We make small kitchenware in metal and wood, and our catalogue lacks a crank pepper mill for the table. Customers ask for one that looks like an old-fashioned kitchen machine and grinds properly.

1. Volume is 10,000 a year. Works cost is to be 16 euros at most, finished and assembled.
2. Tooling must be paid back over 20,000 mills. Assembly is by hand at a bench, with nothing heavier than a hand press.
3. One hand holds the mill over the food while the other turns the crank. The grip should be 25 to 35 mm thick over at least 90 mm of length.
4. Between uses it stands on the table by itself, and fits under a 220 mm shelf with the crank at any angle.
5. It weighs 550 g at most, empty.
6. It takes whole peppercorns up to 6 mm and holds at least 8 g. Refilling needs no tools and leaves no loose lid to lose.
7. The user sets the grind by finger, from a gap of 0.3 mm between the grinding faces to 1.0 mm. The setting must not drift in use.
8. Normal grinding takes no more than 10 N at the crank's grip. If a stone gets in, a user may force the crank with 50 N, and the mill must still work afterwards.
9. The turning crank stays at least 5 mm clear of everything else on the mill, all the way round.
10. The working parts should be in view, in a warm, dark metal finish.
11. Whatever touches the pepper must be safe with dry food. The mill is wiped with a damp cloth, never washed.

---

**What the hand and the peppercorn ask for**

Two loads govern. I assume 0.4 N m at the burrs for grinding, still to be measured. The other is the stone: 50 N on the crank with the burrs locked. The largest corn, 6 mm, sets every passage from the filling window to the burrs.

The simplest drive is a crank on top of a vertical spindle. At 56 mm radius it needs 0.4 / 0.056 = 7.1 N, which is good enough. But it hides the works and takes the place where I want the grind setting. I choose a side crank with bevel gears in an open frame, which puts the mechanism in view.

The gears must pay for their own friction. At 1:1 they start from 7.1 N, and with the friction I expect that becomes about 12 N, over the limit. With 14 teeth driving 21 the start is 0.4 / 1.5 / 0.056 = 4.8 N, and I estimate 8 N with friction.

**A wooden block that is also the handle**

A solid zinc grip 30 mm thick and 100 mm long would weigh about 470 g by itself, so the handle is wood. One piece of birch laminate, 170 mm long with its grain along the handle, forms a 56 by 52 mm block and a turned grip. The block stands flat, and the handle's axis is 26 mm above the table, so the grip clears it by about 10 mm. The pepper falls through a 25.4 mm bore.

The mechanism's four lugs reach about 28 mm from the spindle, but the block ends 25 mm from it. I turn the block by 45 degrees, so that the lugs point towards its corners. Two tapping screws hold the mechanism. They lean out by 12 degrees at the head, so that a driver passes the bowl's rim.

**Getting a 6 mm corn into the burrs**

The hopper is a zinc die casting: bowl, neck and foot in one. It holds about 20 cm³ to the rim, or roughly 10 g. A bridge across the bowl guides the spindle close above the burrs, where cracking corns push sideways. Its two webs are 6 mm high and about 3.2 mm thick, blended into the hub.

Between its ribs, the ring burr's mouth has a radius of 10.5 mm, and the spring round the spindle 3.8 mm. That leaves 6.7 mm for a 6 mm corn. Four spiral flutes on the cone carry the corns down against five ribs in the ring; the unequal counts keep them from all meeting at once. Fine crossed teeth finish the job. Both burrs are 420 stainless, moulded from powder and hardened, because cutting these teeth one by one would not suit the cost target.

For filling, a lift-off lid is ruled out. A 0.5 mm drawn brass dome has a window, and a zinc shutter turns beneath it. A spring presses the shutter up with about 9 N, so friction keeps it where it is left.

**Setting the gap without moving the gears**

An adjusting ring under the burrs would be out of reach behind the wood. Raising the cone with the gear fixed to its spindle fails too: over the cone's 2.4 mm of travel the teeth would part by 2.4 × sin 56° = 2.0 mm, which is all of their overlap. So the spindle is square and slides through the gear.

A brass finial on the spindle's M4 thread pulls the cone up for a finer grind, against a spring of 11 to 17 N. The faces slope at 30 degrees to the axis, so the gap is half the cone's drop. The finial clicks on six ridges of a collar keyed to the spindle. One click is 0.7 / 6 / 2 = 0.06 mm of gap. The collar turns with the spindle, so bearing drag doesn't reach the finial.

A square bar would run on its edges in a round bore. Three identical acetal bushes, 7.3 mm in 7.5 mm bores, turn with it as journals, and one mould serves all three places. The bar is drawn 420 stainless, 4 mm square, with only its ends turned. That is the cheap route, and the cost target decides it. The price is strength: the stone puts 50 × 0.056 × 1.5 = 4.2 N m into the bar, and 4200 / (0.208 × 4³) = 315 MPa of shear, equal to about 550 MPa in tension. I count on 600.

**One frame for both shafts**

The frame is a single zinc casting with the two upper spindle bosses and the crank's boss, all bored in one jig so that the axes meet. Two pegs on the hopper line it up with the bridge. A built-up brass frame would weigh about a quarter more for the same volume and need a joint at each corner. I expect 20,000 mills to pay for dies, so shutter, gears, crank arm, collar and crank nut are zinc castings too. The dies ask for draft, even walls and cored gear backs. Darkened brass plating gives the finish.

The crank shaft is turned from alloy steel and pressed into the pinion. The arm is driven onto its square and clamped by a knurled nut. A maple knob spins on a riveted pin. The screws, the washers and the other nuts are bought.

**Putting it together**

The ring burr goes into the hopper from below. Cone, spring and bush follow on the spindle, and a stainless retainer closes the foot. Shutter spring, shutter and dome go on from above. A bush, the gear and the pinion are set in the frame and the crank shaft is pressed home. The frame is then lowered over the spindle and bolted down. Top bush, collar, lock spring and finial follow, then the crank with its riveted knob, and last the wood. The pressing and riveting are planned for a hand press.

**Against the brief**

1. Volume suits the dies. Cost: not costed. Cast teeth, drawn bar and the shared bush serve it; the milled dome window works against it.
2. Tool payback: not costed. Quotes for tools and pieces have to settle this and the 16 euros before release. Bench assembly: planned so, but the force to close the rivet is to be tested.
3. Grip: met. About 93 mm lies between 25 and 35 mm thick; the rest of the 112 mm handle is its tapered tip and the flare into the block. The forefinger can rest on the flare. A handle 10 mm shorter in its even part would save about 5 g of wood, but leave only 83 mm of grip.
4. Stands on its flat block: met, with the centre of mass about 10 mm from the spindle by estimate, and the flat reaching at least 25 mm to each side. Height with the knob at the top is 52 + 81 + 56 + 8 = 197 mm: met.
5. Mass: about 500 g by estimate, to be weighed.
6. The 6 mm corn has 6.7 mm between the ribs of the mouth: met. Capacity of about 10 g: to be tested. Captive shutter: met.
7. The nominal gap runs from 0.19 to 1.2 mm. The cone can float about 0.4 mm sideways and may touch the ring on fine settings, so evenness is to be tested, as is the hold of the clicks. At the 0.3 mm setting the float takes up to 0.4 × cos 30° = 0.35 mm, so the gap can close on one side: missed. The bushes must fit closer in their bores and on the bar; these fits have to be worked out together with the ring's play in its seat and the cone's on the bar. They may cost a reaming, before plating, so that no bare zinc is left among the peppercorns.
8. About 8 N, with peaks of 9 to 10 N as a corn cracks: to be tested. The 50 N case has no real margin. The spindle is near yield and so are the pinion's zinc teeth; a slight set is possible. By the estimate below, the frame would yield: missed. Before release the spindle needs a hardened bar, the pinion a stronger metal and the frame thicker bars, and the 50 N case is then to be tested.
9. Crank clearance: met, with 8 mm from the arm to the frame's foot.
10. Open gears and dark plating: met.
11. Burrs are stainless and the bowl is plated: food safety to be tested, also for the brass dome, the acetal and the outlet's wood, as is the finish under a damp cloth.

Other weak spots remain. In grinding, I estimate up to 55 MPa in the frame against a fatigue limit of 56, so it needs an endurance test. If that goes with 10 N at the crank, 50 N brings 275 MPa, above the zinc's yield of about 230: the frame's bars must be thicker. Small fragments may ride on the teeth when no corns press from above, and I have no figure for output per turn. The outlet has no cover, and the wood round it forms a ledge where dust can settle; the bore's top must be countersunk.

I haven't yet drawn the closer bushes, the countersink or the stronger spindle, pinion and frame into the model that follows. They hold up its release.

design.py (build123d, millimetres) builds the pieces and their assembly, and ends with product, the parts list, where each made piece names the folder of its shop programs. Its other words: bodies: what moves as one, the first standing still; joins: how the copies of a body hold; joints: a tree, each at 0 in the pose drawn; holds_by: the pair that keeps a setting, or hand, or load; stops: copies that meet at the end of a range; couples: gears, screws, belts and cables; followers: pushed along until they touch; springs: their two ends; order: each copy with the way it comes from, and how far; show: about six seconds of the product at work; comes_out: pulls right out; yearly: how many are made in a year; spec: the ratings, loads, sizes and flows of such a product.

FILE: design.py
"""Side-crank pepper mill: a die-cast bevel gear grinder on a laminated wood block with a turned handle."""
from math import acos, asin, atan, cos, degrees, hypot, pi, radians, sin, sqrt, tan

from build123d import *


# Base: x runs along the handle, from the spindle's axis
BLOCK_W, BLOCK_H, BLOCK_END, BLOCK_EDGE = 56, 52, 25, 1
HANDLE_END = -145
HANDLE_TIP_R, HANDLE_CHAMFER = 7, (-139, 13.5)
HANDLE_ARCS = [((-100, 15.5), (-62, 15.2)), ((-47, 17.4), (-33, 25.3))]  # middle and end of each, as (x, radius)
SHOULDER = (-17, 39)
CENTRE_MARK_D = 5
BASE_TURN = 45
OUTLET_D = 25.4
PILOT_D, PILOT_DEPTH = 2.5, 22

# Hopper: from here on, heights count from the top of the wood
DRAFT, SEAT_DRAFT = 1.5, 0.6
FOOT_R, FOOT_H = 23, 6.5
LUG_AT, LUG_D, LUG_HOLE = 24.5, 8, 3.8
SCREW_LEAN, SCREW_Z = 12, 7.5  # the mounting screws lean out, so that a driver passes the rim
BOWL_R, RIM_R, RIM_Z, RIM_T = 22, 27.5, 39, 3
EAR_AT, EAR_W, EAR_CORNER, EAR_HOLE = 32.5, 8, 3, 3.4
PEG_AT, PEG_D, PEG_H = 27, 2.5, 2.5  # two pegs centre dome and frame on the hopper
PEG_HOLE, PEG_DRILLED, PEG_CLEAR = 2.6, 3, 2.7  # in the frame, and through the dome
BEADS_START = (19, FOOT_H + 0.3)
HOPPER_ARCS = [((18, 8), (16.3, 8.5)), ((15.4, 9.7), (13.8, 10.2)),  # two beads, as (radius, z)
               ((12.6, 12.4), (13.1, 15)), ((19.4, 23.5), (BOWL_R, RIM_Z - RIM_T - 0.5))]  # neck and bowl
LEDGE_R, LEDGE_Z = 22.2, 37.5
BOWL_INSIDE = [(17.2, 24.5), (20.4, LEDGE_Z)]  # middle and end of the arc that rises from the ring burr
BRIDGE_Z, BRIDGE_H, BRIDGE_R, BRIDGE_SPAN_R, BRIDGE_T, WEB_TOP, WEB_BLEND = 27, 6.5, 6, 10.4, 4, 33, 1.5
POCKET_R, POCKET_H, SEAT_WALL_R = 19.7, 4.8, 14.5
RETAINER_D, RETAINER_T, RETAINER_OPEN_D, STRAP_W = 38, 1, 22, 6.5
RETAINER_SCREW_AT, RETAINER_HOLE = 14.7, 2.4
RETAINER_THREAD, RETAINER_TAPPED, RETAINER_DRILLED = (2, 0.4), 4.7, 5.3  # blind, under the beads

# Burrs, which grind when the cone turns clockwise from above
RING_Z, RING_H, RING_R, RING_NOSE_R, RING_STEP = 3, 13, 12.5, 11.2, 5.5
MOUTH_R, BURR_R, SKIRT_R, SEAT_PLAY = 10.5, 9.2, 10.7, 0.1
KEY_W, KEY_R = 4, 14.5
RING_TEETH, RING_RIBS, CONE_TEETH, CONE_FLUTES = 36, 5, 30, 4
FINE_Z, FINE_H, BURR_ANGLE, ENTRY_DEPTH, EXIT_DEPTH = 5.9, 3.8, 30, 0.9, 0.3
RING_TWIST, CONE_TWIST, FLUTE_TWIST = 10, -7, -60  # degrees, upward: the fine teeth cross, and the flutes screw the corns down
BURR_SLOPE = tan(radians(BURR_ANGLE))
THROAT_R = BURR_R - FINE_H * BURR_SLOPE
RIB_TIPS, RIB_ROOTS = (7.1, 7.4, 9), (8.1, 10.1, MOUTH_R)  # radii from the throat upward
RIB_PLACES = (0, 0.1, 0.45, 0.6, 0.75, 0.9)  # within a pitch: the land, the ramp that nips the corns, and the pocket
FLUTE_TIP, FLUTE_R, FLUTE_ROOTS = 6, 6, (5.6, 4.4, 3.8, 3.8)  # a corn of 6 drops between the roots and is cracked by the tips
CONE_H, CONE_BREAK, RECESS_D, CONE_RECESS, SOCKET_Z = 10, 3, 10, 2.7, 4.4
TRAVEL, DROP = 2.4, 1.2  # the cone's fall from burr contact: in all, and as set
CONE_Z = FINE_Z - DROP
FLOOR = (RING_NOSE_R, RING_Z + RING_H)  # where the bowl meets the ring's mouth

# Dome and shutter, concentric with the frame's arch
ARCH_Z = 32
DOME_R, DOME_T, DOME_TOP, DOME_FLANGE_R, DOME_HOLE = 24, 0.5, 55, 26.5, 6.4
WINDOW_TILT, WINDOW_CORNERS, WINDOW_SAGS = 42, ((15, -2.5), (8, 8.5)), (4.5, 2)
SHUTTER_R, SHUTTER_T, SHUTTER_Z, SHUTTER_SILL, SHUTTER_TOP = 23, 1, LEDGE_Z + 0.4, 43, DOME_TOP - DOME_T
RIB_T, RIB_R, RIB_TOP = 1.2, (13.5, 17.5), (53.5, 50.5)
SHUTTER_OPENING, SHUTTER_SWING, SHUTTER_POSE = (-178, -99), 40, 10  # shut, it overlaps the window all round

# Frame
FRAME_T, FRAME_TOP, BAR_W = 6, 98.5, 6.5
ARCH_R = (25, 32)
LOOP_LEFT, LOOP_RIGHT, KNEE_Z = -21.5, 29.5, 63
SOLE_Z, SOLE_H, SOLE_W, SOLE_END, NUT_SEAT_D = RIM_Z + DOME_T, 5.5, 8, 37, 6.8
BOSS_D, LOW_BOSS_TOP, SIDE_BOSS_END = 12.5, 64.5, 34
SIDE_BOSS_START = LOOP_RIGHT - BAR_W - 0.3
SPIGOT_D, SPIGOT_Z = 8, DOME_TOP + 0.4
CRANK_Z = 81
SHAFT_BORE, RUNNING = 5.5, 0.1  # the plating takes half of this play

# Three bushes turn with the square spindle, as its journals and thrust faces
BUSH_BORE, BUSH_PLAY, BUSH_L, FLANGE_D, THRUST_T = 7.5, 0.2, 6, 11, 1
BUSH_FLOOR = LOW_BOSS_TOP - BUSH_L - 0.8

# Bevel gears with stub teeth; lengths count from the apex
MODULE, GEAR_TEETH, PINION_TEETH, PRESSURE_ANGLE, BACKLASH = 1.25, 21, 14, 20, 0.25
ADDENDUM, DEDENDUM = 0.8 * MODULE, MODULE
CONE_DISTANCE = MODULE * hypot(GEAR_TEETH, PINION_TEETH) / 2
GEAR_D, GEAR_TOE, GEAR_BACK, GEAR_HUB = 27, 5, 14.5, CRANK_Z - LOW_BOSS_TOP - THRUST_T
PINION_D, PINION_TOE, PINION_BACK, PINION_HUB = 18.5, 8.5, 21, SIDE_BOSS_START - THRUST_T
GEAR_DISH, GEAR_CORED, PINION_CORED = 1.8, 3, 4
HUB_R, PINION_BORE, PRESS, END_PLAY = 4.5, 4.5, 0.06, 0.25

# Spindle and grind setting: the finial draws the cone up, and clicks on the hub of the collar, which is keyed to the spindle
SQUARE, SQUARE_EDGE, SQUARE_HOLE = 4, 0.3, 4.15  # drawn bar
SPINDLE_L, NOSE_Z, NOSE_D, TAIL_Z = 108, (93.5, 98.5), 5, RING_Z + TRAVEL - FINE_Z  # from the cone's underside
M4, M3, RELIEF_W, LEAD_IN = (4, 0.7, 3), (3, 0.5, 2.2), 1.6, 0.5  # diameter, pitch and relief of the studs
THREAD, PITCH = M4[:2]
CREST_UNDER, FLANK_UNDER = 0.03, 0.11  # the studs are cut to class 6e6g, which leaves room for the plating
COLLAR_D, COLLAR_T, COLLAR_H, COLLAR_KNURLS, COLLAR_Z = 16.5, 2.5, 7.7, 54, FRAME_TOP + 0.3
COLLAR_RECESS = FRAME_TOP + THRUST_T - COLLAR_Z  # it takes the top bush's flange
COLLAR_HUB_R, COLLAR_SQUARES, COLLAR_SOCKET, COLLAR_BORE = 3.3, (4.4, 4.25), 5.9, 4.2
CLICKS, CLICK_R, CLICK_H, NOTCH_DEPTH = 6, 2.7, 0.35, 0.45
FINIAL_Z = COLLAR_Z + COLLAR_H
FINIAL_ARCS = [((6.5, 0.7), (5.8, 1.4)), ((4, 3.6), (5.8, 5.8)), ((6.5, 6.5), (6.3, 7)), ((6.1, 7.2), (5.8, 7.3)),
               ((5, 9.7), (2.9, 11.4)), ((1.8, 12.9), (0, 13.5))]  # middle and end of each, as (radius, z)
FINIAL_FOOT_R = 5.8
FINIAL_TAPPED, FINIAL_DRILLED = 9.6, 10.7

# Coil springs round the spindle; the burr spring outweighs the lock spring, and so presses the finial into its clicks
LOCK_WIRE, LOCK_D, LOCK_LENGTH, LOCK_FREE = 0.6, 8, COLLAR_H - COLLAR_T, 7.5
SPRING_WIRE = 0.8
BURR_SPRING_D, BURR_LENGTH, BURR_FREE = 7.6, BRIDGE_Z - THRUST_T - CONE_Z - CONE_H, 17.5
SHUTTER_SPRING_D, SHUTTER_LENGTH, SHUTTER_FREE = 9.2, SHUTTER_TOP - SHUTTER_T - BRIDGE_Z - BRIDGE_H, 30

# Crank: x counts from the spindle's axis
SHAFT_D, SHAFT_START, SHAFT_END = 6.5, 9, 56
ARM_X, ARM_T, ARM_W, ARM_WEB, EYE_D, ARM_BOW = 45, 4, 9, 3.4, 12.5, 2.5
SHAFT_STEPS = [(PINION_BORE / 2 - 0.3, SHAFT_START), ((PINION_BORE + PRESS) / 2, SHAFT_START + 1),
               ((PINION_BORE + PRESS) / 2, PINION_HUB), ((SHAFT_BORE - RUNNING) / 2, PINION_HUB),
               ((SHAFT_BORE - RUNNING) / 2, SIDE_BOSS_END + END_PLAY)]  # knurled seat, the pinion's shoulder, journal
SHAFT_SQUARE = (ARM_X, ARM_X + ARM_T - 0.2)  # shorter than the arm is thick, so that the nut clamps it
ARM_SQUARE, ARM_TIGHT = 4.5, 0.03  # the arm is a drive fit on the shaft
CRANK_R, CRANK_POSE = 56, -14
NUT_D, NUT_L, NUT_FLANGE, NUT_BAND, NUT_KNURLS = 11, 12, 2, (5, 8), 32
NUT_TAPPED, NUT_DRILLED = 8.3, 9.4
KNOB_GAP, KNOB_L, KNOB_FOOT_R = 2.5, 23.5, 5.5
KNOB_ARCS = [((6.9, 1.8), (6.2, 3.8)), ((5.2, 6.8), (6, 10)), ((8.2, 17.5), (6, KNOB_L))]
KNOB_BORE, KNOB_RECESS_D, KNOB_RECESS = 3.8, 7, 4
PIN_D, PIN_HEAD_D, PIN_HEAD_H = 4.5, 7.5, 2
PIN_JOURNAL, PIN_TAIL, PIN_RIVET_D, PIN_RIVET_H, PIN_WASHER_T = 3.5, 2.6, 4, 1.2, 0.5
PIN_SHOULDER = ARM_T + KNOB_GAP - PIN_WASHER_T
PIN_L = ARM_T + KNOB_GAP + KNOB_L - KNOB_RECESS + 0.6

UP = (Align.CENTER, Align.CENTER, Align.MIN)
DOWN = (Align.CENTER, Align.CENTER, Align.MAX)
LEAN = tan(radians(DRAFT))
SCREW_SEATS = [Pos(0, s * LUG_AT, SCREW_Z) * Rot(-s * SCREW_LEAN, 0, 0) for s in (-1, 1)]
WINDOW_PLANE = Plane(Pos(0, 0, ARCH_Z) * Rot(WINDOW_TILT, 0, 0))
PILOTS = [Rot(0, 0, -BASE_TURN) * Pos(0, 0, BLOCK_H / 2) * seat for seat in SCREW_SEATS]


def polar(radius, angle):
    return radius * cos(radians(angle)), radius * sin(radians(angle))


def on_sphere(radius, z):
    """The point at height z on a circle about the arch's centre."""
    return sqrt(radius ** 2 - (z - ARCH_Z) ** 2), z


def arcs(start, rows):
    """A chain of arcs, each given by its middle and its end."""
    with BuildLine(mode=Mode.PRIVATE) as chain:
        for middle, end in rows:
            ThreePointArc(start, middle, end)
            start = end
    return chain.edges()


def rod(d, z0, z1):
    return Solid.make_cylinder(d / 2, z1 - z0, Plane.XY.offset(z0))


def button(d, height, z):
    """A domed head that stands on z, or hangs from it if its height is negative."""
    with BuildPart(mode=Mode.PRIVATE) as head:
        with BuildSketch(Plane.XZ):
            with BuildLine():
                Polyline((0, z + height), (0, z), (d / 2, z), (d / 2, z + height / 4))
                TangentArc((0, z + height), (d / 2, z + height / 4), tangent=(1, 0))
            make_face()
        revolve()
    return head.part


def blind_hole(d, depth):
    """A drilled hole that rises from z = 0, with the drill's point."""
    return rod(d, 0, depth) + Solid.make_cone(d / 2, 0, 0.3 * d, Plane.XY.offset(depth))


def tapped_hole(tapped, drilled, d=THREAD, pitch=PITCH):
    return rod(d, 0, tapped) + blind_hole(d - pitch, drilled)


def star(count, radii, places=(0, 0.5)):
    """Corners of a toothed outline: the radii of one tooth, at their places within its pitch."""
    return [polar(r, (k + place) * 360 / count) for k in range(count) for r, place in zip(radii, places)]


def window():
    """The filling window, seen square to the dome."""
    low, high = WINDOW_CORNERS
    with BuildSketch(mode=Mode.PRIVATE) as opening:
        with BuildLine():
            for (x, y), sag in zip(WINDOW_CORNERS, WINDOW_SAGS):
                ThreePointArc((-x, y), (0, y - sag), (x, y))
            mirror(Line(low, high), Plane.YZ)
        make_face()
        fillet(opening.vertices(), 2)
    return opening.sketch


def eared_disc():
    """The hopper's ears in plan, and the dome's flange, which has the same ears under the frame's feet"""
    with BuildSketch(mode=Mode.PRIVATE) as plan:
        Circle(DOME_FLANGE_R)
        RectangleRounded(2 * EAR_AT + EAR_W, EAR_W, EAR_CORNER)
        fillet(plan.vertices().filter_by(lambda v: abs(v.X) < DOME_FLANGE_R), 3)
    return plan.sketch


def make_base():
    with BuildPart() as base:
        with BuildSketch():
            with BuildLine():
                Polyline(HANDLE_ARCS[-1][1], SHOULDER, (BLOCK_END, SHOULDER[1]), (BLOCK_END, 0),
                         (HANDLE_END + CENTRE_MARK_D / 2, 0), (HANDLE_END, CENTRE_MARK_D / 2),
                         (HANDLE_END, HANDLE_TIP_R), HANDLE_CHAMFER)
                add(arcs(HANDLE_CHAMFER, HANDLE_ARCS))
            make_face()
        revolve(axis=Axis.X)
        with BuildSketch(Plane.YZ.offset(HANDLE_END)):
            RectangleRounded(BLOCK_W, BLOCK_H, BLOCK_EDGE)
        extrude(amount=BLOCK_END - HANDLE_END, mode=Mode.INTERSECT)
        Cylinder(OUTLET_D / 2, BLOCK_H, mode=Mode.SUBTRACT)
        with Locations(*PILOTS):
            Hole(PILOT_D / 2, PILOT_DEPTH)
    return base.part


def hopper_outside():
    """Foot, neck, bowl and rim as one solid lump."""
    under = RIM_Z - RIM_T
    with BuildPart(mode=Mode.PRIVATE) as lump:
        with BuildSketch(Plane.XY.offset(FOOT_H)):  # the screw seats run back into the bead, for the slides
            SlotCenterToCenter(2 * LUG_AT, LUG_D - 0.6, rotation=90)
        extrude(amount=1.8)
        for seat in SCREW_SEATS:
            split(bisect_by=Plane(seat), keep=Keep.BOTTOM)
        with BuildSketch(Plane.XZ) as half:
            with BuildLine():
                Polyline(HOPPER_ARCS[-1][1], (RIM_R - 0.3, under), (RIM_R, RIM_Z - 0.5), (RIM_R - 0.5, RIM_Z), (0, RIM_Z),
                         (0, 0), (FOOT_R - FOOT_H * LEAN, 0), (FOOT_R, FOOT_H), BEADS_START)
                add(arcs(BEADS_START, HOPPER_ARCS))
            make_face()
            fillet(half.vertices().sort_by_distance((BOWL_R, under, 0))[0], 0.5)
        revolve()
        with BuildSketch(Plane.XY.offset(FOOT_H)):
            with PolarLocations(LUG_AT, 4):
                Circle(LUG_D / 2)
        extrude(amount=-FOOT_H, taper=DRAFT)
        with PolarLocations(LUG_AT, 2):
            add(button(LUG_D - 1, 3, FOOT_H))
        with BuildSketch(Plane.XY.offset(RIM_Z)):
            add(eared_disc())
        extrude(amount=-RIM_T)
        with Locations((0, 0, RIM_Z)), PolarLocations(PEG_AT, 2):
            Cone(PEG_D / 2, PEG_D / 2 - PEG_H * LEAN, PEG_H, align=UP)
    return lump.part


def hopper_bowl():
    """The room for peppercorns, round the bridge that guides the spindle and seats both its springs"""
    seat, cup = BRIDGE_Z + BRIDGE_H, SHUTTER_SPRING_D / 2 + 0.15
    with BuildPart(mode=Mode.PRIVATE) as room:
        with BuildSketch(Plane.XZ):
            with BuildLine():
                Polyline(BOWL_INSIDE[-1], (LEDGE_R, LEDGE_Z), (LEDGE_R + 0.05, RIM_Z), (0, RIM_Z), (0, seat), (cup, seat),
                         (cup + 0.05, seat + 1), (BRIDGE_R - 0.2, seat + 1), (BRIDGE_R, BRIDGE_Z), (BRIDGE_SPAN_R, BRIDGE_Z), FLOOR)
                ThreePointArc(FLOOR, *BOWL_INSIDE)
            make_face()
        revolve()
        with BuildSketch(Plane.YZ):
            with Locations((0, FLOOR[1] - 1)):
                Trapezoid(BRIDGE_T, WEB_TOP - FLOOR[1] + 1, 90 - DRAFT, align=(Align.CENTER, Align.MIN))
        extrude(amount=RIM_R, both=True, mode=Mode.SUBTRACT)
        roots = room.edges(Select.NEW).filter_by_position(Axis.X, -BRIDGE_R, BRIDGE_R)
        fillet(roots.filter_by_position(Axis.Z, BRIDGE_Z + 1, WEB_TOP - 1), WEB_BLEND)  # the webs blend into the hub
    return room.part


def hopper_underside():
    """The room in the foot: coring, the ring burr's seat and keyways, and the space under the bridge"""
    seat, step = RING_R + SEAT_PLAY, RING_Z + RING_STEP
    with BuildPart(mode=Mode.PRIVATE) as room:
        with BuildSketch(Plane.XZ) as pocket:
            Polygon((0, 0), (POCKET_R, 0), (POCKET_R - 0.2, POCKET_H), (SEAT_WALL_R + 0.2, POCKET_H),
                    (SEAT_WALL_R, RING_Z), (0, RING_Z), align=None)
            fillet(pocket.vertices().group_by(Axis.Y)[-1], 0.5)
        revolve()
        with Locations((0, 0, RING_Z)), PolarLocations(RETAINER_SCREW_AT, 2):
            Cone(2.8, 3, POCKET_H - RING_Z, align=UP, mode=Mode.SUBTRACT)
        with BuildSketch(Plane.XZ):
            Polygon((0, RING_Z), (seat, RING_Z), (seat - RING_STEP * LEAN, step), (RING_NOSE_R + 0.2, step), FLOOR,
                    (BRIDGE_SPAN_R, BRIDGE_Z), (0, BRIDGE_Z), align=None)
        revolve()
        Box(KEY_W + 2 * SEAT_PLAY, 2 * KEY_R + 2, POCKET_H, align=UP)
    return room.part


def make_hopper():
    with BuildPart() as hopper:
        add(hopper_outside())
        add(hopper_bowl(), mode=Mode.SUBTRACT)
        add(hopper_underside(), mode=Mode.SUBTRACT)
        Hole(BUSH_BORE / 2)
        with PolarLocations(EAR_AT, 2):
            Hole(EAR_HOLE / 2)
        with Locations(*SCREW_SEATS):
            Hole(LUG_HOLE / 2, SCREW_Z + 1)
        with Locations((0, 0, RING_Z)), PolarLocations(RETAINER_SCREW_AT, 2):
            add(tapped_hole(RETAINER_TAPPED, RETAINER_DRILLED, *RETAINER_THREAD), mode=Mode.SUBTRACT)
    return hopper.part


def fine_groove(teeth, twist, side):
    """One slanting groove between fine teeth, from the exit at z = 0; side is 1 in the ring and -1 in the cone"""
    with BuildPart(mode=Mode.PRIVATE) as groove:
        for z, r, depth, turn in ((0, BURR_R, EXIT_DEPTH, 0), (FINE_H, THROAT_R, ENTRY_DEPTH, twist)):
            corners = ((-0.05, 0), (depth, 0.3), (-0.05, 0.95), (-1, 0.5))  # depth, and place within the pitch
            with BuildSketch(Plane.XY.offset(z)):
                Polygon(*(polar(r + side * d, turn + side * place * 360 / teeth) for d, place in corners), align=None)
        loft(ruled=True)
    return groove.part


def make_ring_burr():
    teeth_z = FINE_Z - RING_Z
    throat_z = teeth_z + FINE_H
    with BuildPart() as ring:
        with BuildSketch(Plane.XZ):
            Polygon((SKIRT_R + 0.1, 0), (RING_R, 0), (RING_R - RING_STEP * LEAN, RING_STEP), (RING_NOSE_R, RING_STEP),
                    (RING_NOSE_R - 0.1, RING_H), (0, RING_H), (0, throat_z), (THROAT_R, throat_z), (BURR_R, teeth_z),
                    (SKIRT_R, teeth_z), align=None)
        revolve()
        with PolarLocations(KEY_R - 1.5, 2, 90):
            Box(3, KEY_W, POCKET_H - RING_Z - SEAT_PLAY, align=UP)
        with Locations((0, 0, teeth_z)), PolarLocations(0, RING_TEETH):
            add(fine_groove(RING_TEETH, RING_TWIST, 1), mode=Mode.SUBTRACT)
        for z, tip, root in zip((throat_z, (throat_z + RING_H) / 2, RING_H), RIB_TIPS, RIB_ROOTS):  # cracking ribs
            with BuildSketch(Plane.XY.offset(z)):
                Polygon(*star(RING_RIBS, (tip, tip, root, root, root, root), RIB_PLACES), align=None)
        loft(ruled=True, mode=Mode.SUBTRACT)
    return ring.part


def flute():
    """One spiral flute of the cone, which grows shallower on its way down"""
    with BuildPart(mode=Mode.PRIVATE) as hollow:
        for k, root in enumerate(FLUTE_ROOTS):
            rise = k / (len(FLUTE_ROOTS) - 1)
            with BuildSketch(Plane.XY.offset(FINE_H + rise * (CONE_H - FINE_H))):
                with Locations(polar(root + FLUTE_R, (rise - 0.5) * FLUTE_TWIST)):
                    Circle(FLUTE_R)
        loft()
    return hollow.part


def make_cone_burr():
    with BuildPart() as cone:
        with BuildSketch(Plane.XZ):
            Polygon((RECESS_D / 2, 0), (BURR_R, 0), (BURR_R - CONE_BREAK * BURR_SLOPE, CONE_BREAK), (FLUTE_TIP, FINE_H),
                    (FLUTE_TIP, CONE_H), (0, CONE_H), (0, CONE_RECESS), (RECESS_D / 2 - 0.2, CONE_RECESS), align=None)
        revolve()
        with PolarLocations(0, CONE_TEETH):
            add(fine_groove(CONE_TEETH, CONE_TWIST, -1), mode=Mode.SUBTRACT)
        with PolarLocations(0, CONE_FLUTES):
            add(flute(), mode=Mode.SUBTRACT)
        with BuildSketch(Plane.XY.offset(SOCKET_Z)):
            RectangleRounded(SQUARE_HOLE, SQUARE_HOLE, SQUARE_EDGE)
        extrude(amount=CONE_H, mode=Mode.SUBTRACT)
        Hole(M3[0] / 2 + 0.1)
    return cone.part


def make_retainer():
    with BuildPart() as retainer:
        Cylinder(RETAINER_D / 2, RETAINER_T, align=UP)
        with BuildSketch() as outlets:
            Circle(RETAINER_OPEN_D / 2)
            Rectangle(RETAINER_D, STRAP_W, mode=Mode.SUBTRACT)
            fillet(outlets.vertices(), 1)
        extrude(amount=RETAINER_T, mode=Mode.SUBTRACT)
        with PolarLocations(RETAINER_SCREW_AT, 2):
            Hole(RETAINER_HOLE / 2)
    return retainer.part

def stud(shoulder, end, size=M4):
    """Half outline of a threaded end with its relief and lead-in."""
    r, relief, way = size[0] / 2, size[2] / 2, 1 if end > shoulder else -1
    return [(relief, shoulder), (relief, shoulder + way * RELIEF_W), (r, shoulder + way * RELIEF_W),
            (r, end - way * LEAD_IN), (r - LEAD_IN, end), (0, end)]

NOSE_STEPS = [(NOSE_D / 2 - 0.25, NOSE_Z[1]), (NOSE_D / 2, NOSE_Z[1] - 0.4), (NOSE_D / 2, NOSE_Z[0]), (NOSE_D / 2 + 1, NOSE_Z[0] - 1)]


def make_spindle():
    with BuildPart() as spindle:
        with BuildSketch(Plane.XY.offset(SOCKET_Z)):
            RectangleRounded(SQUARE, SQUARE, SQUARE_EDGE)
        extrude(amount=NOSE_Z[1] - SOCKET_Z)
        with BuildSketch(Plane.XZ):  # the corners are turned down, to lead into the square holes and key the collar
            Polygon(*NOSE_STEPS, (NOSE_STEPS[-1][0], NOSE_Z[1]), align=None)
        revolve(mode=Mode.SUBTRACT)
        for shoulder, end, size in ((NOSE_Z[1], SPINDLE_L, M4), (SOCKET_Z, TAIL_Z, M3)):
            with BuildSketch(Plane.XZ):
                Polygon((0, shoulder), *stud(shoulder, end, size), align=None)
            revolve()
    return spindle.part


def make_bush():
    with BuildPart() as bush:
        Cylinder(FLANGE_D / 2, THRUST_T, align=UP)
        Cylinder((BUSH_BORE - BUSH_PLAY) / 2, BUSH_L, align=DOWN)
        chamfer(bush.edges().sort_by(Axis.Z)[0], 0.3)
        with BuildSketch():
            RectangleRounded(SQUARE_HOLE, SQUARE_HOLE, SQUARE_EDGE)
        extrude(amount=BUSH_L, both=True, mode=Mode.SUBTRACT)
    return bush.part


def dome_form(inset, flange_r):
    """All that lies under the dome's outer skin (inset 0) or inner skin (inset DOME_T)."""
    r, flange, top = DOME_R - inset, SOLE_Z - inset, DOME_TOP - inset
    with BuildPart(mode=Mode.PRIVATE) as form:
        with BuildSketch(Plane.XZ) as half:
            with BuildLine():
                Polyline(on_sphere(r, top), (0, top), (0, ARCH_Z), (flange_r, ARCH_Z), (flange_r, flange), on_sphere(r, flange))
                RadiusArc(on_sphere(r, top), on_sphere(r, flange), r)
            make_face()
            fillet(half.vertices().sort_by_distance((*on_sphere(r, flange), 0))[0], 1.5 + inset)
            fillet(half.vertices().sort_by_distance((*on_sphere(r, top), 0))[0], 4 - inset)
        revolve()
    return form.part


def make_dome():
    with BuildPart() as dome:
        with BuildSketch(Plane.XY.offset(RIM_Z - 1)):
            add(eared_disc())
        extrude(amount=DOME_R)
        add(dome_form(0, SOLE_END), mode=Mode.INTERSECT)
        add(dome_form(DOME_T, SOLE_END), mode=Mode.SUBTRACT)
        with BuildSketch(Plane.XY.offset(RIM_Z)):
            Circle(DOME_HOLE / 2)
            with PolarLocations(EAR_AT, 2):
                Circle(EAR_HOLE / 2)
            with PolarLocations(PEG_AT, 2):
                Circle(PEG_CLEAR / 2)
        extrude(amount=DOME_R, mode=Mode.SUBTRACT)
        with BuildSketch(WINDOW_PLANE):
            add(window())
        extrude(amount=DOME_R + 1, mode=Mode.SUBTRACT)
    return dome.part


def shutter_form(inset):
    """All that lies under the shutter's outer skin (inset 0) or inner skin (inset SHUTTER_T)."""
    crown, skirt = on_sphere(SHUTTER_R - inset, SHUTTER_TOP - inset), on_sphere(SHUTTER_R - inset, RIM_Z)
    with BuildPart(mode=Mode.PRIVATE) as form:
        with BuildSketch(Plane.XZ):
            with BuildLine():
                Polyline(crown, (0, crown[1]), (0, SHUTTER_Z), (skirt[0] + (RIM_Z - SHUTTER_Z) * LEAN, SHUTTER_Z), skirt)
                RadiusArc(crown, skirt, SHUTTER_R - inset)
            make_face()
        revolve()
    return form.part


def make_shutter():
    with BuildPart() as shutter:
        add(shutter_form(0))
        with BuildSketch(Plane.YZ) as rib:
            Polygon((-RIB_R[1], RIM_Z), (-RIB_R[0], RIM_Z), (-RIB_R[0], RIB_TOP[0]), (-RIB_R[1], RIB_TOP[1]), align=None)
            fillet(rib.vertices().sort_by(Axis.Y)[-2:], 1)
        extrude(amount=RIB_T / 2, both=True)
        add(shutter_form(SHUTTER_T), mode=Mode.SUBTRACT)
        with BuildSketch(Plane.XY.offset(SHUTTER_SILL)) as opening:
            Polygon((0, 0), *(polar(2 * DOME_R, angle) for angle in SHUTTER_OPENING), align=None)
            Circle(9, mode=Mode.SUBTRACT)
            fillet(opening.vertices(), 2)
            Circle(DOME_HOLE / 2)
        extrude(amount=DOME_R, mode=Mode.SUBTRACT)
    return shutter.part


def boss(d, z0, z1):
    """A bearing boss along z: flat at z1, its other end drafted to both sides of the parting."""
    with BuildPart(mode=Mode.PRIVATE) as barrel:
        with BuildSketch(Plane.XZ), Locations((0, z1)):
            Rectangle(2 * d, 2 * (z1 - z0))
        extrude(amount=d, both=True, taper=SEAT_DRAFT)
        add(rod(d, z0 - 1, z1), mode=Mode.INTERSECT)
    return barrel.part


def frame_casting():
    under, seat = FRAME_TOP - BAR_W, SOLE_Z + SOLE_H
    with BuildPart(mode=Mode.PRIVATE) as frame:
        with BuildSketch(Plane.XZ) as web:
            Polygon((LOOP_LEFT, 50), (LOOP_RIGHT - 11, 50), (LOOP_RIGHT, KNEE_Z), (LOOP_RIGHT, FRAME_TOP - 0.2),
                    (LOOP_LEFT, FRAME_TOP - 0.2), align=None)
            fillet(web.vertices().group_by(Axis.Y)[-1], 5.5)
            Polygon((LOOP_LEFT + BAR_W, 55), (LOOP_RIGHT - BAR_W - 9, 55), (LOOP_RIGHT - BAR_W, KNEE_Z + 3),
                    (LOOP_RIGHT - BAR_W, under), (LOOP_LEFT + BAR_W, under), align=None, mode=Mode.SUBTRACT)
            with Locations((0, ARCH_Z)):
                Circle(ARCH_R[1])
                Circle(ARCH_R[0], mode=Mode.SUBTRACT)
            Rectangle(2 * SOLE_END, 2 * (SOLE_Z + SOLE_H - 1), mode=Mode.SUBTRACT)
            fillet(web.face().inner_wires()[0].vertices(), 0.8)
        extrude(amount=FRAME_T / 2, both=True, taper=DRAFT)
        fillet(frame.edges().group_by(Axis.Y)[0] + frame.edges().group_by(Axis.Y)[-1], 0.5)
        with BuildSketch(Plane.XZ) as feet:
            Polygon((25, SOLE_Z - 0.7), (SOLE_END, SOLE_Z - 0.7), (SOLE_END, seat - 0.2), (20.5, seat - 0.2), align=None)
            fillet(feet.vertices(), 0.5)
            mirror(about=Plane.YZ)
        extrude(amount=SOLE_W / 2, both=True, taper=SEAT_DRAFT)
        split(bisect_by=Plane.XY.offset(SOLE_Z), keep=Keep.TOP)  # flat soles and flat seats for the nuts
        with PolarLocations(EAR_AT, 2):
            add(rod(NUT_SEAT_D, SOLE_Z, seat))
        add(boss(BOSS_D, under - 0.3, FRAME_TOP))
        add(boss(BOSS_D - 0.5, ARCH_Z + ARCH_R[0] - 0.3, LOW_BOSS_TOP))
        add(rod(SPIGOT_D, SPIGOT_Z, LOW_BOSS_TOP))  # covers the hole in the dome's crown
        add(Pos(0, 0, CRANK_Z) * Rot(0, 90, 0) * boss(BOSS_D, SIDE_BOSS_START, SIDE_BOSS_END))
        fillet(frame.edges().filter_by_position(Axis.X, SIDE_BOSS_END - 0.01, SIDE_BOSS_END + 0.01), 0.6)
    return frame.part


def make_frame():
    with BuildPart() as frame:
        add(frame_casting())
        with Locations((0, 0, FRAME_TOP)):
            Hole(DOME_HOLE / 2)
        with Locations(Pos(0, 0, FRAME_TOP) * Rot(180, 0, 0)):
            add(blind_hole(BUSH_BORE, FRAME_TOP - BUSH_FLOOR), mode=Mode.SUBTRACT)
        with Locations(Plane.YZ.offset(SIDE_BOSS_END) * Pos(0, CRANK_Z)):
            Hole(SHAFT_BORE / 2, SIDE_BOSS_END - SIDE_BOSS_START)
        with Locations((0, 0, SOLE_Z)), PolarLocations(EAR_AT, 2):
            Hole(EAR_HOLE / 2, SOLE_H + 1)
        with Locations((0, 0, SOLE_Z)), PolarLocations(PEG_AT, 2):
            add(blind_hole(PEG_HOLE, PEG_DRILLED), mode=Mode.SUBTRACT)
    return frame.part


def pitch_angle(teeth):
    return asin(MODULE * teeth / 2 / CONE_DISTANCE)


def tooth_gap(teeth, near, far):
    """One gap between involute teeth, tapering to the apex at the origin; the wheel lies along -z."""
    cone, pressure = pitch_angle(teeth), radians(PRESSURE_ANGLE)
    pitch_r = CONE_DISTANCE * tan(cone)  # of the equivalent spur gear on the back cone
    width = pi * MODULE / 2 + (BACKLASH if teeth == GEAR_TEETH else 0)  # the pinion keeps its full tooth
    flank = []
    for height in (-DEDENDUM, -DEDENDUM / 2, 0, ADDENDUM / 2, 1.2 * ADDENDUM):
        roll = acos(min(1, pitch_r * cos(pressure) / (pitch_r + height)))
        half = width / 2 / pitch_r + tan(roll) - roll - tan(pressure) + pressure
        flank.append(polar(tan(cone + atan(height / CONE_DISTANCE)), degrees(half / cos(cone))))
    with BuildPart(mode=Mode.PRIVATE) as gap:
        for depth in (near, far):
            left, right = ([(x * depth, side * y * depth) for x, y in flank] for side in (1, -1))
            with BuildSketch(Plane.XY.offset(-depth)):
                with BuildLine():
                    Spline(left)
                    Spline(right)
                    Line(left[0], right[0])
                    Polyline(left[-1], (1.1 * left[-1][0], 0), right[-1])
                make_face()
        loft(ruled=True)
    return gap.part


def bevel_wheel(teeth, d, toe, back, hub, cored):
    """A bevel gear as cast, without its bore; the back is cored round the hub"""
    tip = tan(pitch_angle(teeth) + atan(ADDENDUM / CONE_DISTANCE))
    heel = d / 2 - (back - d / 2 / tip) * LEAN
    with BuildPart(mode=Mode.PRIVATE) as wheel:
        with BuildSketch(Plane.XZ) as half:
            Polygon((0, -hub), (HUB_R, -hub), (HUB_R + 0.2, cored - back), (d / 2 - 2.2, cored - back), (d / 2 - 2, -back),
                    (d / 2, -back), (heel, -heel / tip), (toe * tip, -toe), (0, -toe), align=None)
            fillet(half.vertices().filter_by(lambda v: abs(v.Y + back - cored) < 0.01), 0.6)
        revolve()
        with PolarLocations(0, teeth):
            add(tooth_gap(teeth, toe - 1, back - 1), mode=Mode.SUBTRACT)
    return wheel.part


def gear_casting():
    with BuildPart(mode=Mode.PRIVATE) as gear:
        add(bevel_wheel(GEAR_TEETH, GEAR_D, GEAR_TOE, GEAR_BACK, GEAR_HUB, GEAR_CORED))
        with Locations((0, 0, -GEAR_TOE)):
            Cone(7, 8.2, GEAR_DISH, align=DOWN, mode=Mode.SUBTRACT)
    return gear.part


def make_gear():
    with BuildPart() as gear:
        add(gear_casting())
        Box(SQUARE_HOLE, SQUARE_HOLE, GEAR_HUB, align=DOWN, mode=Mode.SUBTRACT)
    return gear.part


def pinion_casting():
    return bevel_wheel(PINION_TEETH, PINION_D, PINION_TOE, PINION_BACK, PINION_HUB, PINION_CORED)


def make_pinion():
    with BuildPart() as pinion:
        add(pinion_casting())
        Hole(PINION_BORE / 2)
    return pinion.part


def make_crank_shaft():
    with BuildPart() as shaft:
        with BuildSketch(Plane.XZ):
            Polygon((0, SHAFT_START), *SHAFT_STEPS, (SHAFT_D / 2, SHAFT_STEPS[-1][1]), (SHAFT_D / 2, SHAFT_SQUARE[1]),
                    *stud(SHAFT_SQUARE[1], SHAFT_END), align=None)
        revolve()
        with BuildSketch(Plane.XY.offset(ARM_X)):
            Circle(SHAFT_D)
            Rectangle(ARM_SQUARE + ARM_TIGHT, ARM_SQUARE + ARM_TIGHT, mode=Mode.SUBTRACT)
        extrude(amount=ARM_T, mode=Mode.SUBTRACT)
    return shaft.part


def arm_casting():
    with BuildPart(mode=Mode.PRIVATE) as arm:
        with BuildSketch():
            with BuildLine(mode=Mode.PRIVATE):
                bow = SagittaArc((0, 0), (CRANK_R, 0), -ARM_BOW)
            SlotArc(bow, ARM_W)
        extrude(amount=ARM_WEB / 2, both=True, taper=3)
        fillet(arm.edges().group_by(Axis.Z)[0] + arm.edges().group_by(Axis.Z)[-1], 0.7)
        with BuildSketch():
            with Locations((0, 0), (CRANK_R, 0)):
                Circle(EYE_D / 2)
        extrude(amount=ARM_T / 2, both=True, taper=3)
        fillet(arm.edges().group_by(Axis.Z)[0] + arm.edges().group_by(Axis.Z)[-1], 0.3)
    return arm.part


def make_crank_arm():
    with BuildPart() as arm:
        add(arm_casting())
        Box(ARM_SQUARE, ARM_SQUARE, ARM_T, mode=Mode.SUBTRACT)
        with Locations((CRANK_R, 0)):
            Hole(PIN_D / 2)
    return arm.part


def nut_casting():
    r = NUT_D / 2
    with BuildPart(mode=Mode.PRIVATE) as nut:
        with BuildSketch(Plane.XZ):
            with BuildLine():
                Polyline((0, NUT_L), (0, 0), (r - 0.5, 0), (r - 0.5, NUT_FLANGE), (3.8, 3))
                RadiusArc((3.8, 3), (r - 0.4, NUT_BAND[0]), -r)
                Line((r - 0.4, NUT_BAND[0]), (r - 0.4, NUT_BAND[1]))
                TangentArc((0, NUT_L), (r - 0.4, NUT_BAND[1]), tangent=(1, 0))
            make_face()
        revolve()
        for z0, z1 in ((0, NUT_FLANGE), NUT_BAND):
            with BuildSketch(Plane.XY.offset(z0)):
                Polygon(*star(NUT_KNURLS, (r, r - 0.3)), align=None)
            extrude(amount=z1 - z0)
    return nut.part


def make_crank_nut():
    with BuildPart() as nut:
        add(nut_casting())
        add(tapped_hole(NUT_TAPPED, NUT_DRILLED), mode=Mode.SUBTRACT)
    return nut.part


def click(height):
    """A radial ridge with flanks of 45 degrees"""
    with BuildPart(mode=Mode.PRIVATE) as ridge:
        with BuildSketch():
            SlotCenterPoint((CLICK_R - 0.6, 0), (CLICK_R, 0), 2 * height + 0.1)
        extrude(amount=height, taper=45)
    return ridge.part


def make_collar():
    with BuildPart() as collar:
        with BuildSketch():
            Polygon(*star(COLLAR_KNURLS, (COLLAR_D / 2, COLLAR_D / 2 - 0.35)), align=None)
        extrude(amount=COLLAR_T)
        Hole(FLANGE_D / 2 + 0.3, COLLAR_RECESS)
        with Locations((0, 0, COLLAR_T)):  # hub inside the lock spring
            Cone(COLLAR_HUB_R, COLLAR_HUB_R - 0.1, COLLAR_H - COLLAR_T, align=UP)
        with Locations((0, 0, COLLAR_H)), PolarLocations(0, CLICKS):
            add(click(CLICK_H))
        for z, square in zip((COLLAR_RECESS, COLLAR_SOCKET), COLLAR_SQUARES):
            with BuildSketch(Plane.XY.offset(z)):
                RectangleRounded(square, square, 0.9)
        loft(ruled=True, mode=Mode.SUBTRACT)
        Hole(COLLAR_BORE / 2)
    return collar.part


def make_finial():
    with BuildPart() as finial:
        with BuildSketch(Plane.XZ):
            with BuildLine():
                Polyline(FINIAL_ARCS[-1][1], (0, 0), (FINIAL_FOOT_R, 0))
                add(arcs((FINIAL_FOOT_R, 0), FINIAL_ARCS))
            make_face()
        revolve()
        add(tapped_hole(FINIAL_TAPPED, FINIAL_DRILLED), mode=Mode.SUBTRACT)
        with PolarLocations(0, CLICKS):  # notches for the collar's ridges
            add(click(NOTCH_DEPTH), mode=Mode.SUBTRACT)
    return finial.part


def make_knob():
    with BuildPart() as knob:
        with BuildSketch(Plane.XZ):
            with BuildLine():
                Polyline(KNOB_ARCS[-1][1], (0, KNOB_L), (0, 0), (KNOB_FOOT_R, 0))
                add(arcs((KNOB_FOOT_R, 0), KNOB_ARCS))
            make_face()
        revolve()
        with Locations((0, 0, KNOB_L)):
            CounterBoreHole(KNOB_BORE / 2, KNOB_RECESS_D / 2, KNOB_RECESS)
    return knob.part


PIN_STEPS = [((PIN_D + PRESS) / 2, 0), ((PIN_D + PRESS) / 2, ARM_T), (PIN_D / 2 - 0.05, ARM_T + 0.3),
             (PIN_D / 2 - 0.05, PIN_SHOULDER), (PIN_JOURNAL / 2, PIN_SHOULDER), (PIN_JOURNAL / 2, PIN_L),
             (PIN_TAIL / 2, PIN_L)]


def make_knob_pin(riveted=True):
    end = PIN_L + PIN_WASHER_T
    head = button(PIN_RIVET_D, PIN_RIVET_H, end)
    with BuildPart() as pin:
        with BuildSketch(Plane.XZ):
            Polygon((0, 0), *PIN_STEPS, (PIN_TAIL / 2, end), (0, end), align=None)
        revolve()
        add(button(PIN_HEAD_D, -PIN_HEAD_H, 0))
        add(head if riveted else rod(PIN_TAIL, end, end + head.volume / (pi * PIN_TAIL ** 2 / 4)))
    return pin.part


def make_ring(bore, d, height):
    """A washer, or the room that a coil spring takes."""
    with BuildPart() as ring:
        Cylinder(d / 2, height, align=UP)
        Hole(bore / 2)
    return ring.part


def make_lock_spring():
    return make_ring(LOCK_D - 2 * LOCK_WIRE, LOCK_D, LOCK_LENGTH)


def make_burr_spring():
    return make_ring(BURR_SPRING_D - 2 * SPRING_WIRE, BURR_SPRING_D, BURR_LENGTH)


def make_shutter_spring():
    return make_ring(SHUTTER_SPRING_D - 2 * SPRING_WIRE, SHUTTER_SPRING_D, SHUTTER_LENGTH)


def make_screw(d, length, head_d, head_h):  # pan head, ISO 7045 and ISO 7049
    with BuildPart() as screw:
        Cylinder(head_d / 2, head_h, align=UP)
        fillet(screw.edges().sort_by(Axis.Z)[-1], 0.6 * head_h)
        Cylinder(d / 2, length, align=DOWN)
        for plane in (Plane.XZ, Plane.YZ):  # cross recess
            with BuildSketch(plane):
                Polygon((0, 0.3), (d / 2, head_h), (-d / 2, head_h), align=None)
            extrude(amount=d / 9, both=True, mode=Mode.SUBTRACT)
    return screw.part


def make_dome_nut():  # DIN 1587 M3
    with BuildPart() as nut:
        with BuildSketch():
            RegularPolygon(2.75, 6, major_radius=False, rotation=30)
        extrude(amount=2.4)
        Cylinder(2.6, 6, align=UP)
        fillet(nut.edges().sort_by(Axis.Z)[-1], 2.4)
        Hole(1.5, 3.6)
    return nut.part


def make_cone_nut():  # ISO 4032 M3
    with BuildPart() as nut:
        with BuildSketch():
            RegularPolygon(2.75, 6, major_radius=False)
        extrude(amount=2.4)
        Hole(1.5)
    return nut.part


def level(z, x=0):
    """A place above the top of the wood."""
    return Pos(x, 0, BLOCK_H + z)

if __name__ == "__main__":
    crank = level(CRANK_Z) * Rot(CRANK_POSE, 0, 0) * Rot(0, 90, 0)
    turned = Rot(0, 0, CRANK_POSE * PINION_TEETH / GEAR_TEETH)
    eye = crank * Pos(CRANK_R, 0, ARM_X)
    flipped = Rot(180, 0, 0)
    mounting_screw, frame_screw = make_screw(3.5, 19, 6.6, 2.9), make_screw(3, 12, 5.6, 2.4)
    retainer_screw, dome_nut, bush = make_screw(2, 5, 4, 1.6), make_dome_nut(), make_bush()
    assembly = Compound(children=[
        Pos(0, 0, BLOCK_H / 2) * Rot(0, 0, BASE_TURN) * make_base(),  # Base-1
        level(0) * make_hopper(),  # Hopper-1
        *[level(0) * seat * mounting_screw for seat in SCREW_SEATS],  # Mounting screw
        level(RING_Z) * make_ring_burr(),  # Ring burr-1
        level(RING_Z - RETAINER_T) * make_retainer(),  # Retainer-1
        *[level(RING_Z - RETAINER_T, s * RETAINER_SCREW_AT) * flipped * retainer_screw for s in (-1, 1)],  # Retainer screw
        level(CONE_Z) * turned * make_cone_burr(),  # Cone burr-1
        level(CONE_Z) * turned * make_spindle(),  # Spindle-1
        level(CONE_Z + CONE_RECESS) * turned * flipped * make_cone_nut(),  # Cone nut-1
        level(BRIDGE_Z) * turned * flipped * bush,  # Bush-1
        level(LOW_BOSS_TOP) * turned * bush,  # Bush-2
        level(FRAME_TOP) * turned * bush,  # Bush-3
        level(CONE_Z + CONE_H) * make_burr_spring(),  # Burr spring-1
        level(BRIDGE_Z + BRIDGE_H) * make_shutter_spring(),  # Shutter spring-1
        level(0) * Rot(0, 0, SHUTTER_POSE) * make_shutter(),  # Shutter-1
        level(0) * make_dome(),  # Dome-1
        level(0) * make_frame(),  # Frame-1
        *[level(RIM_Z - RIM_T, s * EAR_AT) * flipped * frame_screw for s in (-1, 1)],  # Frame screw
        *[level(SOLE_Z + SOLE_H, s * EAR_AT) * dome_nut for s in (-1, 1)],  # Dome nut
        level(CRANK_Z) * turned * make_gear(),  # Gear-1
        crank * flipped * Rot(0, 0, 180 / PINION_TEETH) * make_pinion(),  # Pinion-1
        crank * Pos(0, 0, PINION_HUB) * make_ring(6, 12, THRUST_T),  # Pinion washer-1
        crank * make_crank_shaft(),  # Crank shaft-1
        crank * Pos(0, 0, ARM_X + ARM_T / 2) * make_crank_arm(),  # Crank arm-1
        crank * Pos(0, 0, ARM_X + ARM_T) * make_crank_nut(),  # Crank nut-1
        eye * make_knob_pin(),  # Knob pin-1
        eye * Pos(0, 0, PIN_SHOULDER) * make_ring(3.7, 8, PIN_WASHER_T),  # Knob thrust washer-1
        eye * Pos(0, 0, ARM_T + KNOB_GAP) * make_knob(),  # Knob-1
        eye * Pos(0, 0, PIN_L) * make_ring(2.7, 6, PIN_WASHER_T),  # Knob washer-1
        level(COLLAR_Z) * turned * make_collar(),  # Collar-1
        level(COLLAR_Z + COLLAR_T) * make_lock_spring(),  # Lock spring-1
        level(FINIAL_Z) * turned * make_finial(),  # Finial-1
    ])

BRONZE, BRASS = "#4d3b22 bronze", "#7d6630 brass"  # the bronze is darkened brass plating
X, Z = [1, 0, 0], [0, 0, 1]
HAND = 50  # newtons, the most that fingers put on the knob
FINEST = (CLICK_H - DROP) * 360 / PITCH  # the burrs meet as the finial rides up on its ridges
APEX = [0, 0, BLOCK_H + CRANK_Z]
KNOB_AT = [ARM_X + ARM_T + KNOB_GAP + KNOB_L / 2, polar(CRANK_R, CRANK_POSE)[1], APEX[2] - polar(CRANK_R, CRANK_POSE)[0]]


def made(material, finish, *names, **more):
    return {n: {"folder": n.lower().replace(" ", "_"), "material": material, "finish": finish, **more} for n in names}


def thread(male, z0, z1, size=M4):
    return [{"male": male, "d": size[0], "pitch": size[1], "from": [0, 0, z0], "to": [0, 0, z1]}]


def put(way, travel, *copies):
    return {"put": list(copies), "from": way, "travel": travel}


ABOVE, BELOW, LEFT, FRONT = Z, [0, 0, -1], [-1, 0, 0], [0, -1, 0]
KEYED = {"bridge bush": "Bush-1", "gear bush": "Bush-2", "top bush": "Bush-3", "collar": "Collar-1"}  # the spindle's square turns them
product = {
    "name": "Side-crank pepper mill on a laminated wood handle",
    "yearly": 10000,
    "pieces": {
        **made("plywood", "#d5352b varnish", "Base"),  # dyed birch veneers, all with their grain along the handle
        **made("zinc", BRONZE, "Hopper", "Frame", "Shutter", "Gear", "Pinion", "Crank arm", "Collar"),  # ZnAl4Cu1
        **made("zinc", BRONZE, "Crank nut", threads=thread(False, 0, NUT_TAPPED)),
        **made("acetal (POM)", "black plastic", "Bush"),
        **made("brass C260", BRASS, "Dome"),
        **made("brass C360", BRASS, "Finial", threads=thread(False, 0, FINIAL_TAPPED)),
        **made("alloy steel 42CrMo4", BRONZE, "Crank shaft", threads=thread(True, SHAFT_SQUARE[1] + RELIEF_W, SHAFT_END)),
        **made("stainless steel 420", "stainless steel", "Ring burr", "Cone burr"),
        **made("stainless steel 304", "stainless steel", "Retainer", "Burr spring", "Shutter spring"),
        **made("spring steel", "brass", "Lock spring"),
        **made("maple", "#dd9a3c varnish", "Knob"),
        **made("stainless steel 420", BRONZE, "Spindle",
               threads=thread(True, NOSE_Z[1] + RELIEF_W, SPINDLE_L) + thread(True, SOCKET_Z - RELIEF_W, TAIL_Z, M3)),
        **made("cold-heading steel C10C", BRONZE, "Knob pin", set=True),
        "Mounting screw": {"bought": "TAPPING 3.5x19", "finish": BRONZE},
        "Frame screw": {"bought": "ISO7045 M3x12", "finish": BRONZE},
        "Dome nut": {"bought": "DIN1587 M3", "finish": BRONZE},
        "Retainer screw": {"bought": "ISO7045 M2x5", "material": "stainless steel 304", "finish": "stainless steel"},
        "Cone nut": {"bought": "ISO4032 M3", "material": "stainless steel 304", "finish": "stainless steel"},
        "Knob washer": {"bought": "ISO7089 M2.5", "finish": BRONZE},
        "Knob thrust washer": {"bought": "plain washer 3.7 x 8 x 0.5", "material": "brass", "finish": BRONZE, "grams": 0.2},
        "Pinion washer": {"bought": "PTFE thrust washer 6 x 12 x 1", "material": "PTFE", "finish": "black plastic", "grams": 0.2},
    },
    "bodies": {
        "frame": ["Base-1"],
        "crank": ["Crank shaft-1", "Pinion-1", "Crank arm-1", "Crank nut-1", "Knob pin-1", "Knob washer-1", "Knob thrust washer-1"],
        "knob": ["Knob-1"],
        "gear": ["Gear-1"],
        **{name: [copy] for name, copy in KEYED.items()},
        "spindle": ["Spindle-1", "Cone burr-1", "Cone nut-1"],
        "finial": ["Finial-1"],
        "shutter": ["Shutter-1"],
    },
    "joins": [["Crank shaft-1", "Pinion-1", "press"], ["Knob pin-1", "Crank arm-1", "press"],  # knurls drawn plain
              ["Crank shaft-1", "Crank arm-1", "press"], ["Knob pin-1", "Knob washer-1", "stake"],
              ["Crank shaft-1", "Crank nut-1", "glue"],  # all glue here is thread-locking compound
              ["Spindle-1", "Cone nut-1", "glue"],
              *[[f"Frame screw-{k}", f"Dome nut-{k}", "glue"] for k in (1, 2)],
              *[[f"Retainer screw-{k}", "Hopper-1", "glue"] for k in (1, 2)]],
    "joints": [
        {"name": "crank", "type": "hinge", "on": "frame", "moves": "crank", "at": APEX, "axis": X, "holds_by": "hand"},
        {"name": "knob", "type": "hinge", "on": "crank", "moves": "knob", "at": KNOB_AT, "axis": X},
        {"name": "grind", "type": "hinge", "on": "frame", "moves": "gear", "at": APEX, "axis": Z},
        {"name": "gap", "type": "slide", "on": "gear", "moves": "spindle", "at": APEX, "axis": Z, "range": [DROP - TRAVEL, DROP]},
        *[{"name": name, "type": "hinge", "on": "frame", "moves": name, "at": APEX, "axis": Z} for name in KEYED],
        # the finial alone sets the grind, with the crank held: clockwise is finer
        {"name": "finial", "type": "screw", "on": "spindle", "moves": "finial", "at": [0, 0, BLOCK_H + FINIAL_Z], "axis": Z,
         "pitch": PITCH, "range": [FINEST, 10 * 360], "comes_out": True, "holds_by": ["Collar-1", "Finial-1"]},
        # the shutter spring presses the shutter's crown against the dome's
        {"name": "shutter", "type": "hinge", "on": "frame", "moves": "shutter", "at": [0, 0, BLOCK_H + SHUTTER_Z], "axis": Z,
         "range": [-SHUTTER_SWING - SHUTTER_POSE, SHUTTER_SWING - SHUTTER_POSE], "holds_by": ["Dome-1", "Shutter-1"]},
    ],
    "couples": [{"follows": "grind", "drive": "crank", "ratio": PINION_TEETH / GEAR_TEETH, "between": ["Gear-1", "Pinion-1"]},
                *[{"follows": name, "drive": "grind", "ratio": 1, "between": [copy, "Spindle-1"]} for name, copy in KEYED.items()]],
    "followers": [{"joint": "gap", "between": ["Finial-1", "Collar-1"], "toward": -1}],
    "stops": [
        {"joint": "gap", "at": DROP, "between": ["Cone burr-1", "Ring burr-1"]},
        {"joint": "gap", "at": DROP - TRAVEL, "between": ["Spindle-1", "Retainer-1"]},
        *[{"joint": "shutter", "at": s * SHUTTER_SWING - SHUTTER_POSE, "between": ["Shutter-1", "Dome-1"]} for s in (-1, 1)],
    ],
    "springs": [
        {"copy": "Burr spring-1", "from": ["spindle", [0, 0, BLOCK_H + CONE_Z + CONE_H]],
         "to": ["bridge bush", [0, 0, BLOCK_H + BRIDGE_Z - THRUST_T]]},
        # the lock spring holds the collar down, and brakes the finial once it is screwed out past the coarse stop
        {"copy": "Lock spring-1", "from": ["collar", [0, 0, BLOCK_H + COLLAR_Z + COLLAR_T]], "to": ["finial", [0, 0, BLOCK_H + FINIAL_Z]]},
        {"copy": "Shutter spring-1", "from": ["frame", [0, 0, BLOCK_H + BRIDGE_Z + BRIDGE_H]],
         "to": ["shutter", [0, 0, BLOCK_H + SHUTTER_TOP - SHUTTER_T]]},
    ],
    "order": [
        {"put": ["Hopper-1"]},
        put(BELOW, 20, "Ring burr-1"),
        {"group": "rotor", "steps": [{"put": ["Cone burr-1"]}, put(ABOVE, 20, "Spindle-1"), put(BELOW, 10, "Cone nut-1"),
                                     put(ABOVE, 110, "Burr spring-1"), put(ABOVE, 100, "Bush-1")]},
        put(BELOW, 120, "@rotor"),
        put(BELOW, 10, "Retainer-1"),
        put(BELOW, 15, "Retainer screw-1", "Retainer screw-2"),
        put(ABOVE, 90, "Shutter spring-1"),
        put(ABOVE, 80, "Shutter-1"),
        put(ABOVE, 80, "Dome-1"),
        {"group": "wheels", "steps": [{"put": ["Gear-1"]}, put(X, 15, "Pinion-1"), put(X, 10, "Pinion washer-1")]},
        # the shaft is pressed home to its shoulder, with a forked anvil under the pinion's toe
        {"group": "head", "steps": [{"put": ["Frame-1"]}, {"put": ["Bush-2"], "path": [[0, 0, BUSH_L + 2], [0, -20, 0]]},
                                    put(FRONT, 25, "@wheels"), put(X, 30, "Crank shaft-1")]},
        put(ABOVE, 80, "@head"),
        put(BELOW, 15, "Frame screw-1", "Frame screw-2"),
        put(ABOVE, 10, "Dome nut-1", "Dome nut-2"),
        put(ABOVE, 25, "Bush-3"),
        put(ABOVE, 20, "Collar-1"),
        put(ABOVE, 20, "Lock spring-1"),
        put(ABOVE, 10, "Finial-1"),
        {"group": "handle", "steps": [{"put": ["Crank arm-1"]}, put(LEFT, 35, "Knob pin-1"), put(X, 30, "Knob thrust washer-1"),
                                      put(X, 30, "Knob-1"), put(X, 10, "Knob washer-1")]},
        put(X, 15, "@handle"),
        put(X, 10, "Crank nut-1"),
        put(BELOW, 20, "Base-1"),
        *[put(list(seat.z_axis.direction), 22, f"Mounting screw-{k}") for k, seat in enumerate(SCREW_SEATS, 1)],
    ],
    "show": [
        {"move": {"shutter": SHUTTER_SWING - SHUTTER_POSE}, "seconds": 0.6},
        {"move": {"shutter": -SHUTTER_SWING - SHUTTER_POSE}, "seconds": 0.9},
        {"move": {"finial": -360}, "seconds": 1.2},
        {"move": {"crank": -1080}, "seconds": 3.5, "steady": True},
    ],
    "spec": {
        "work": [{"drive": "crank", "by": "hand", "out": "grind", "travel": 360 * PINION_TEETH / GEAR_TEETH, "newtons": 400}],
        "loads": [{"joint": "grind", "newton_metres": 0.4},
                  {"joint": "crank", "newton_metres": HAND * CRANK_R / 1000},  # with a stone between the burrs
                  *[{"on": "Knob-1", "newtons": HAND, "way": way, "at": KNOB_AT} for way in (LEFT, BELOW)]],
    },
}
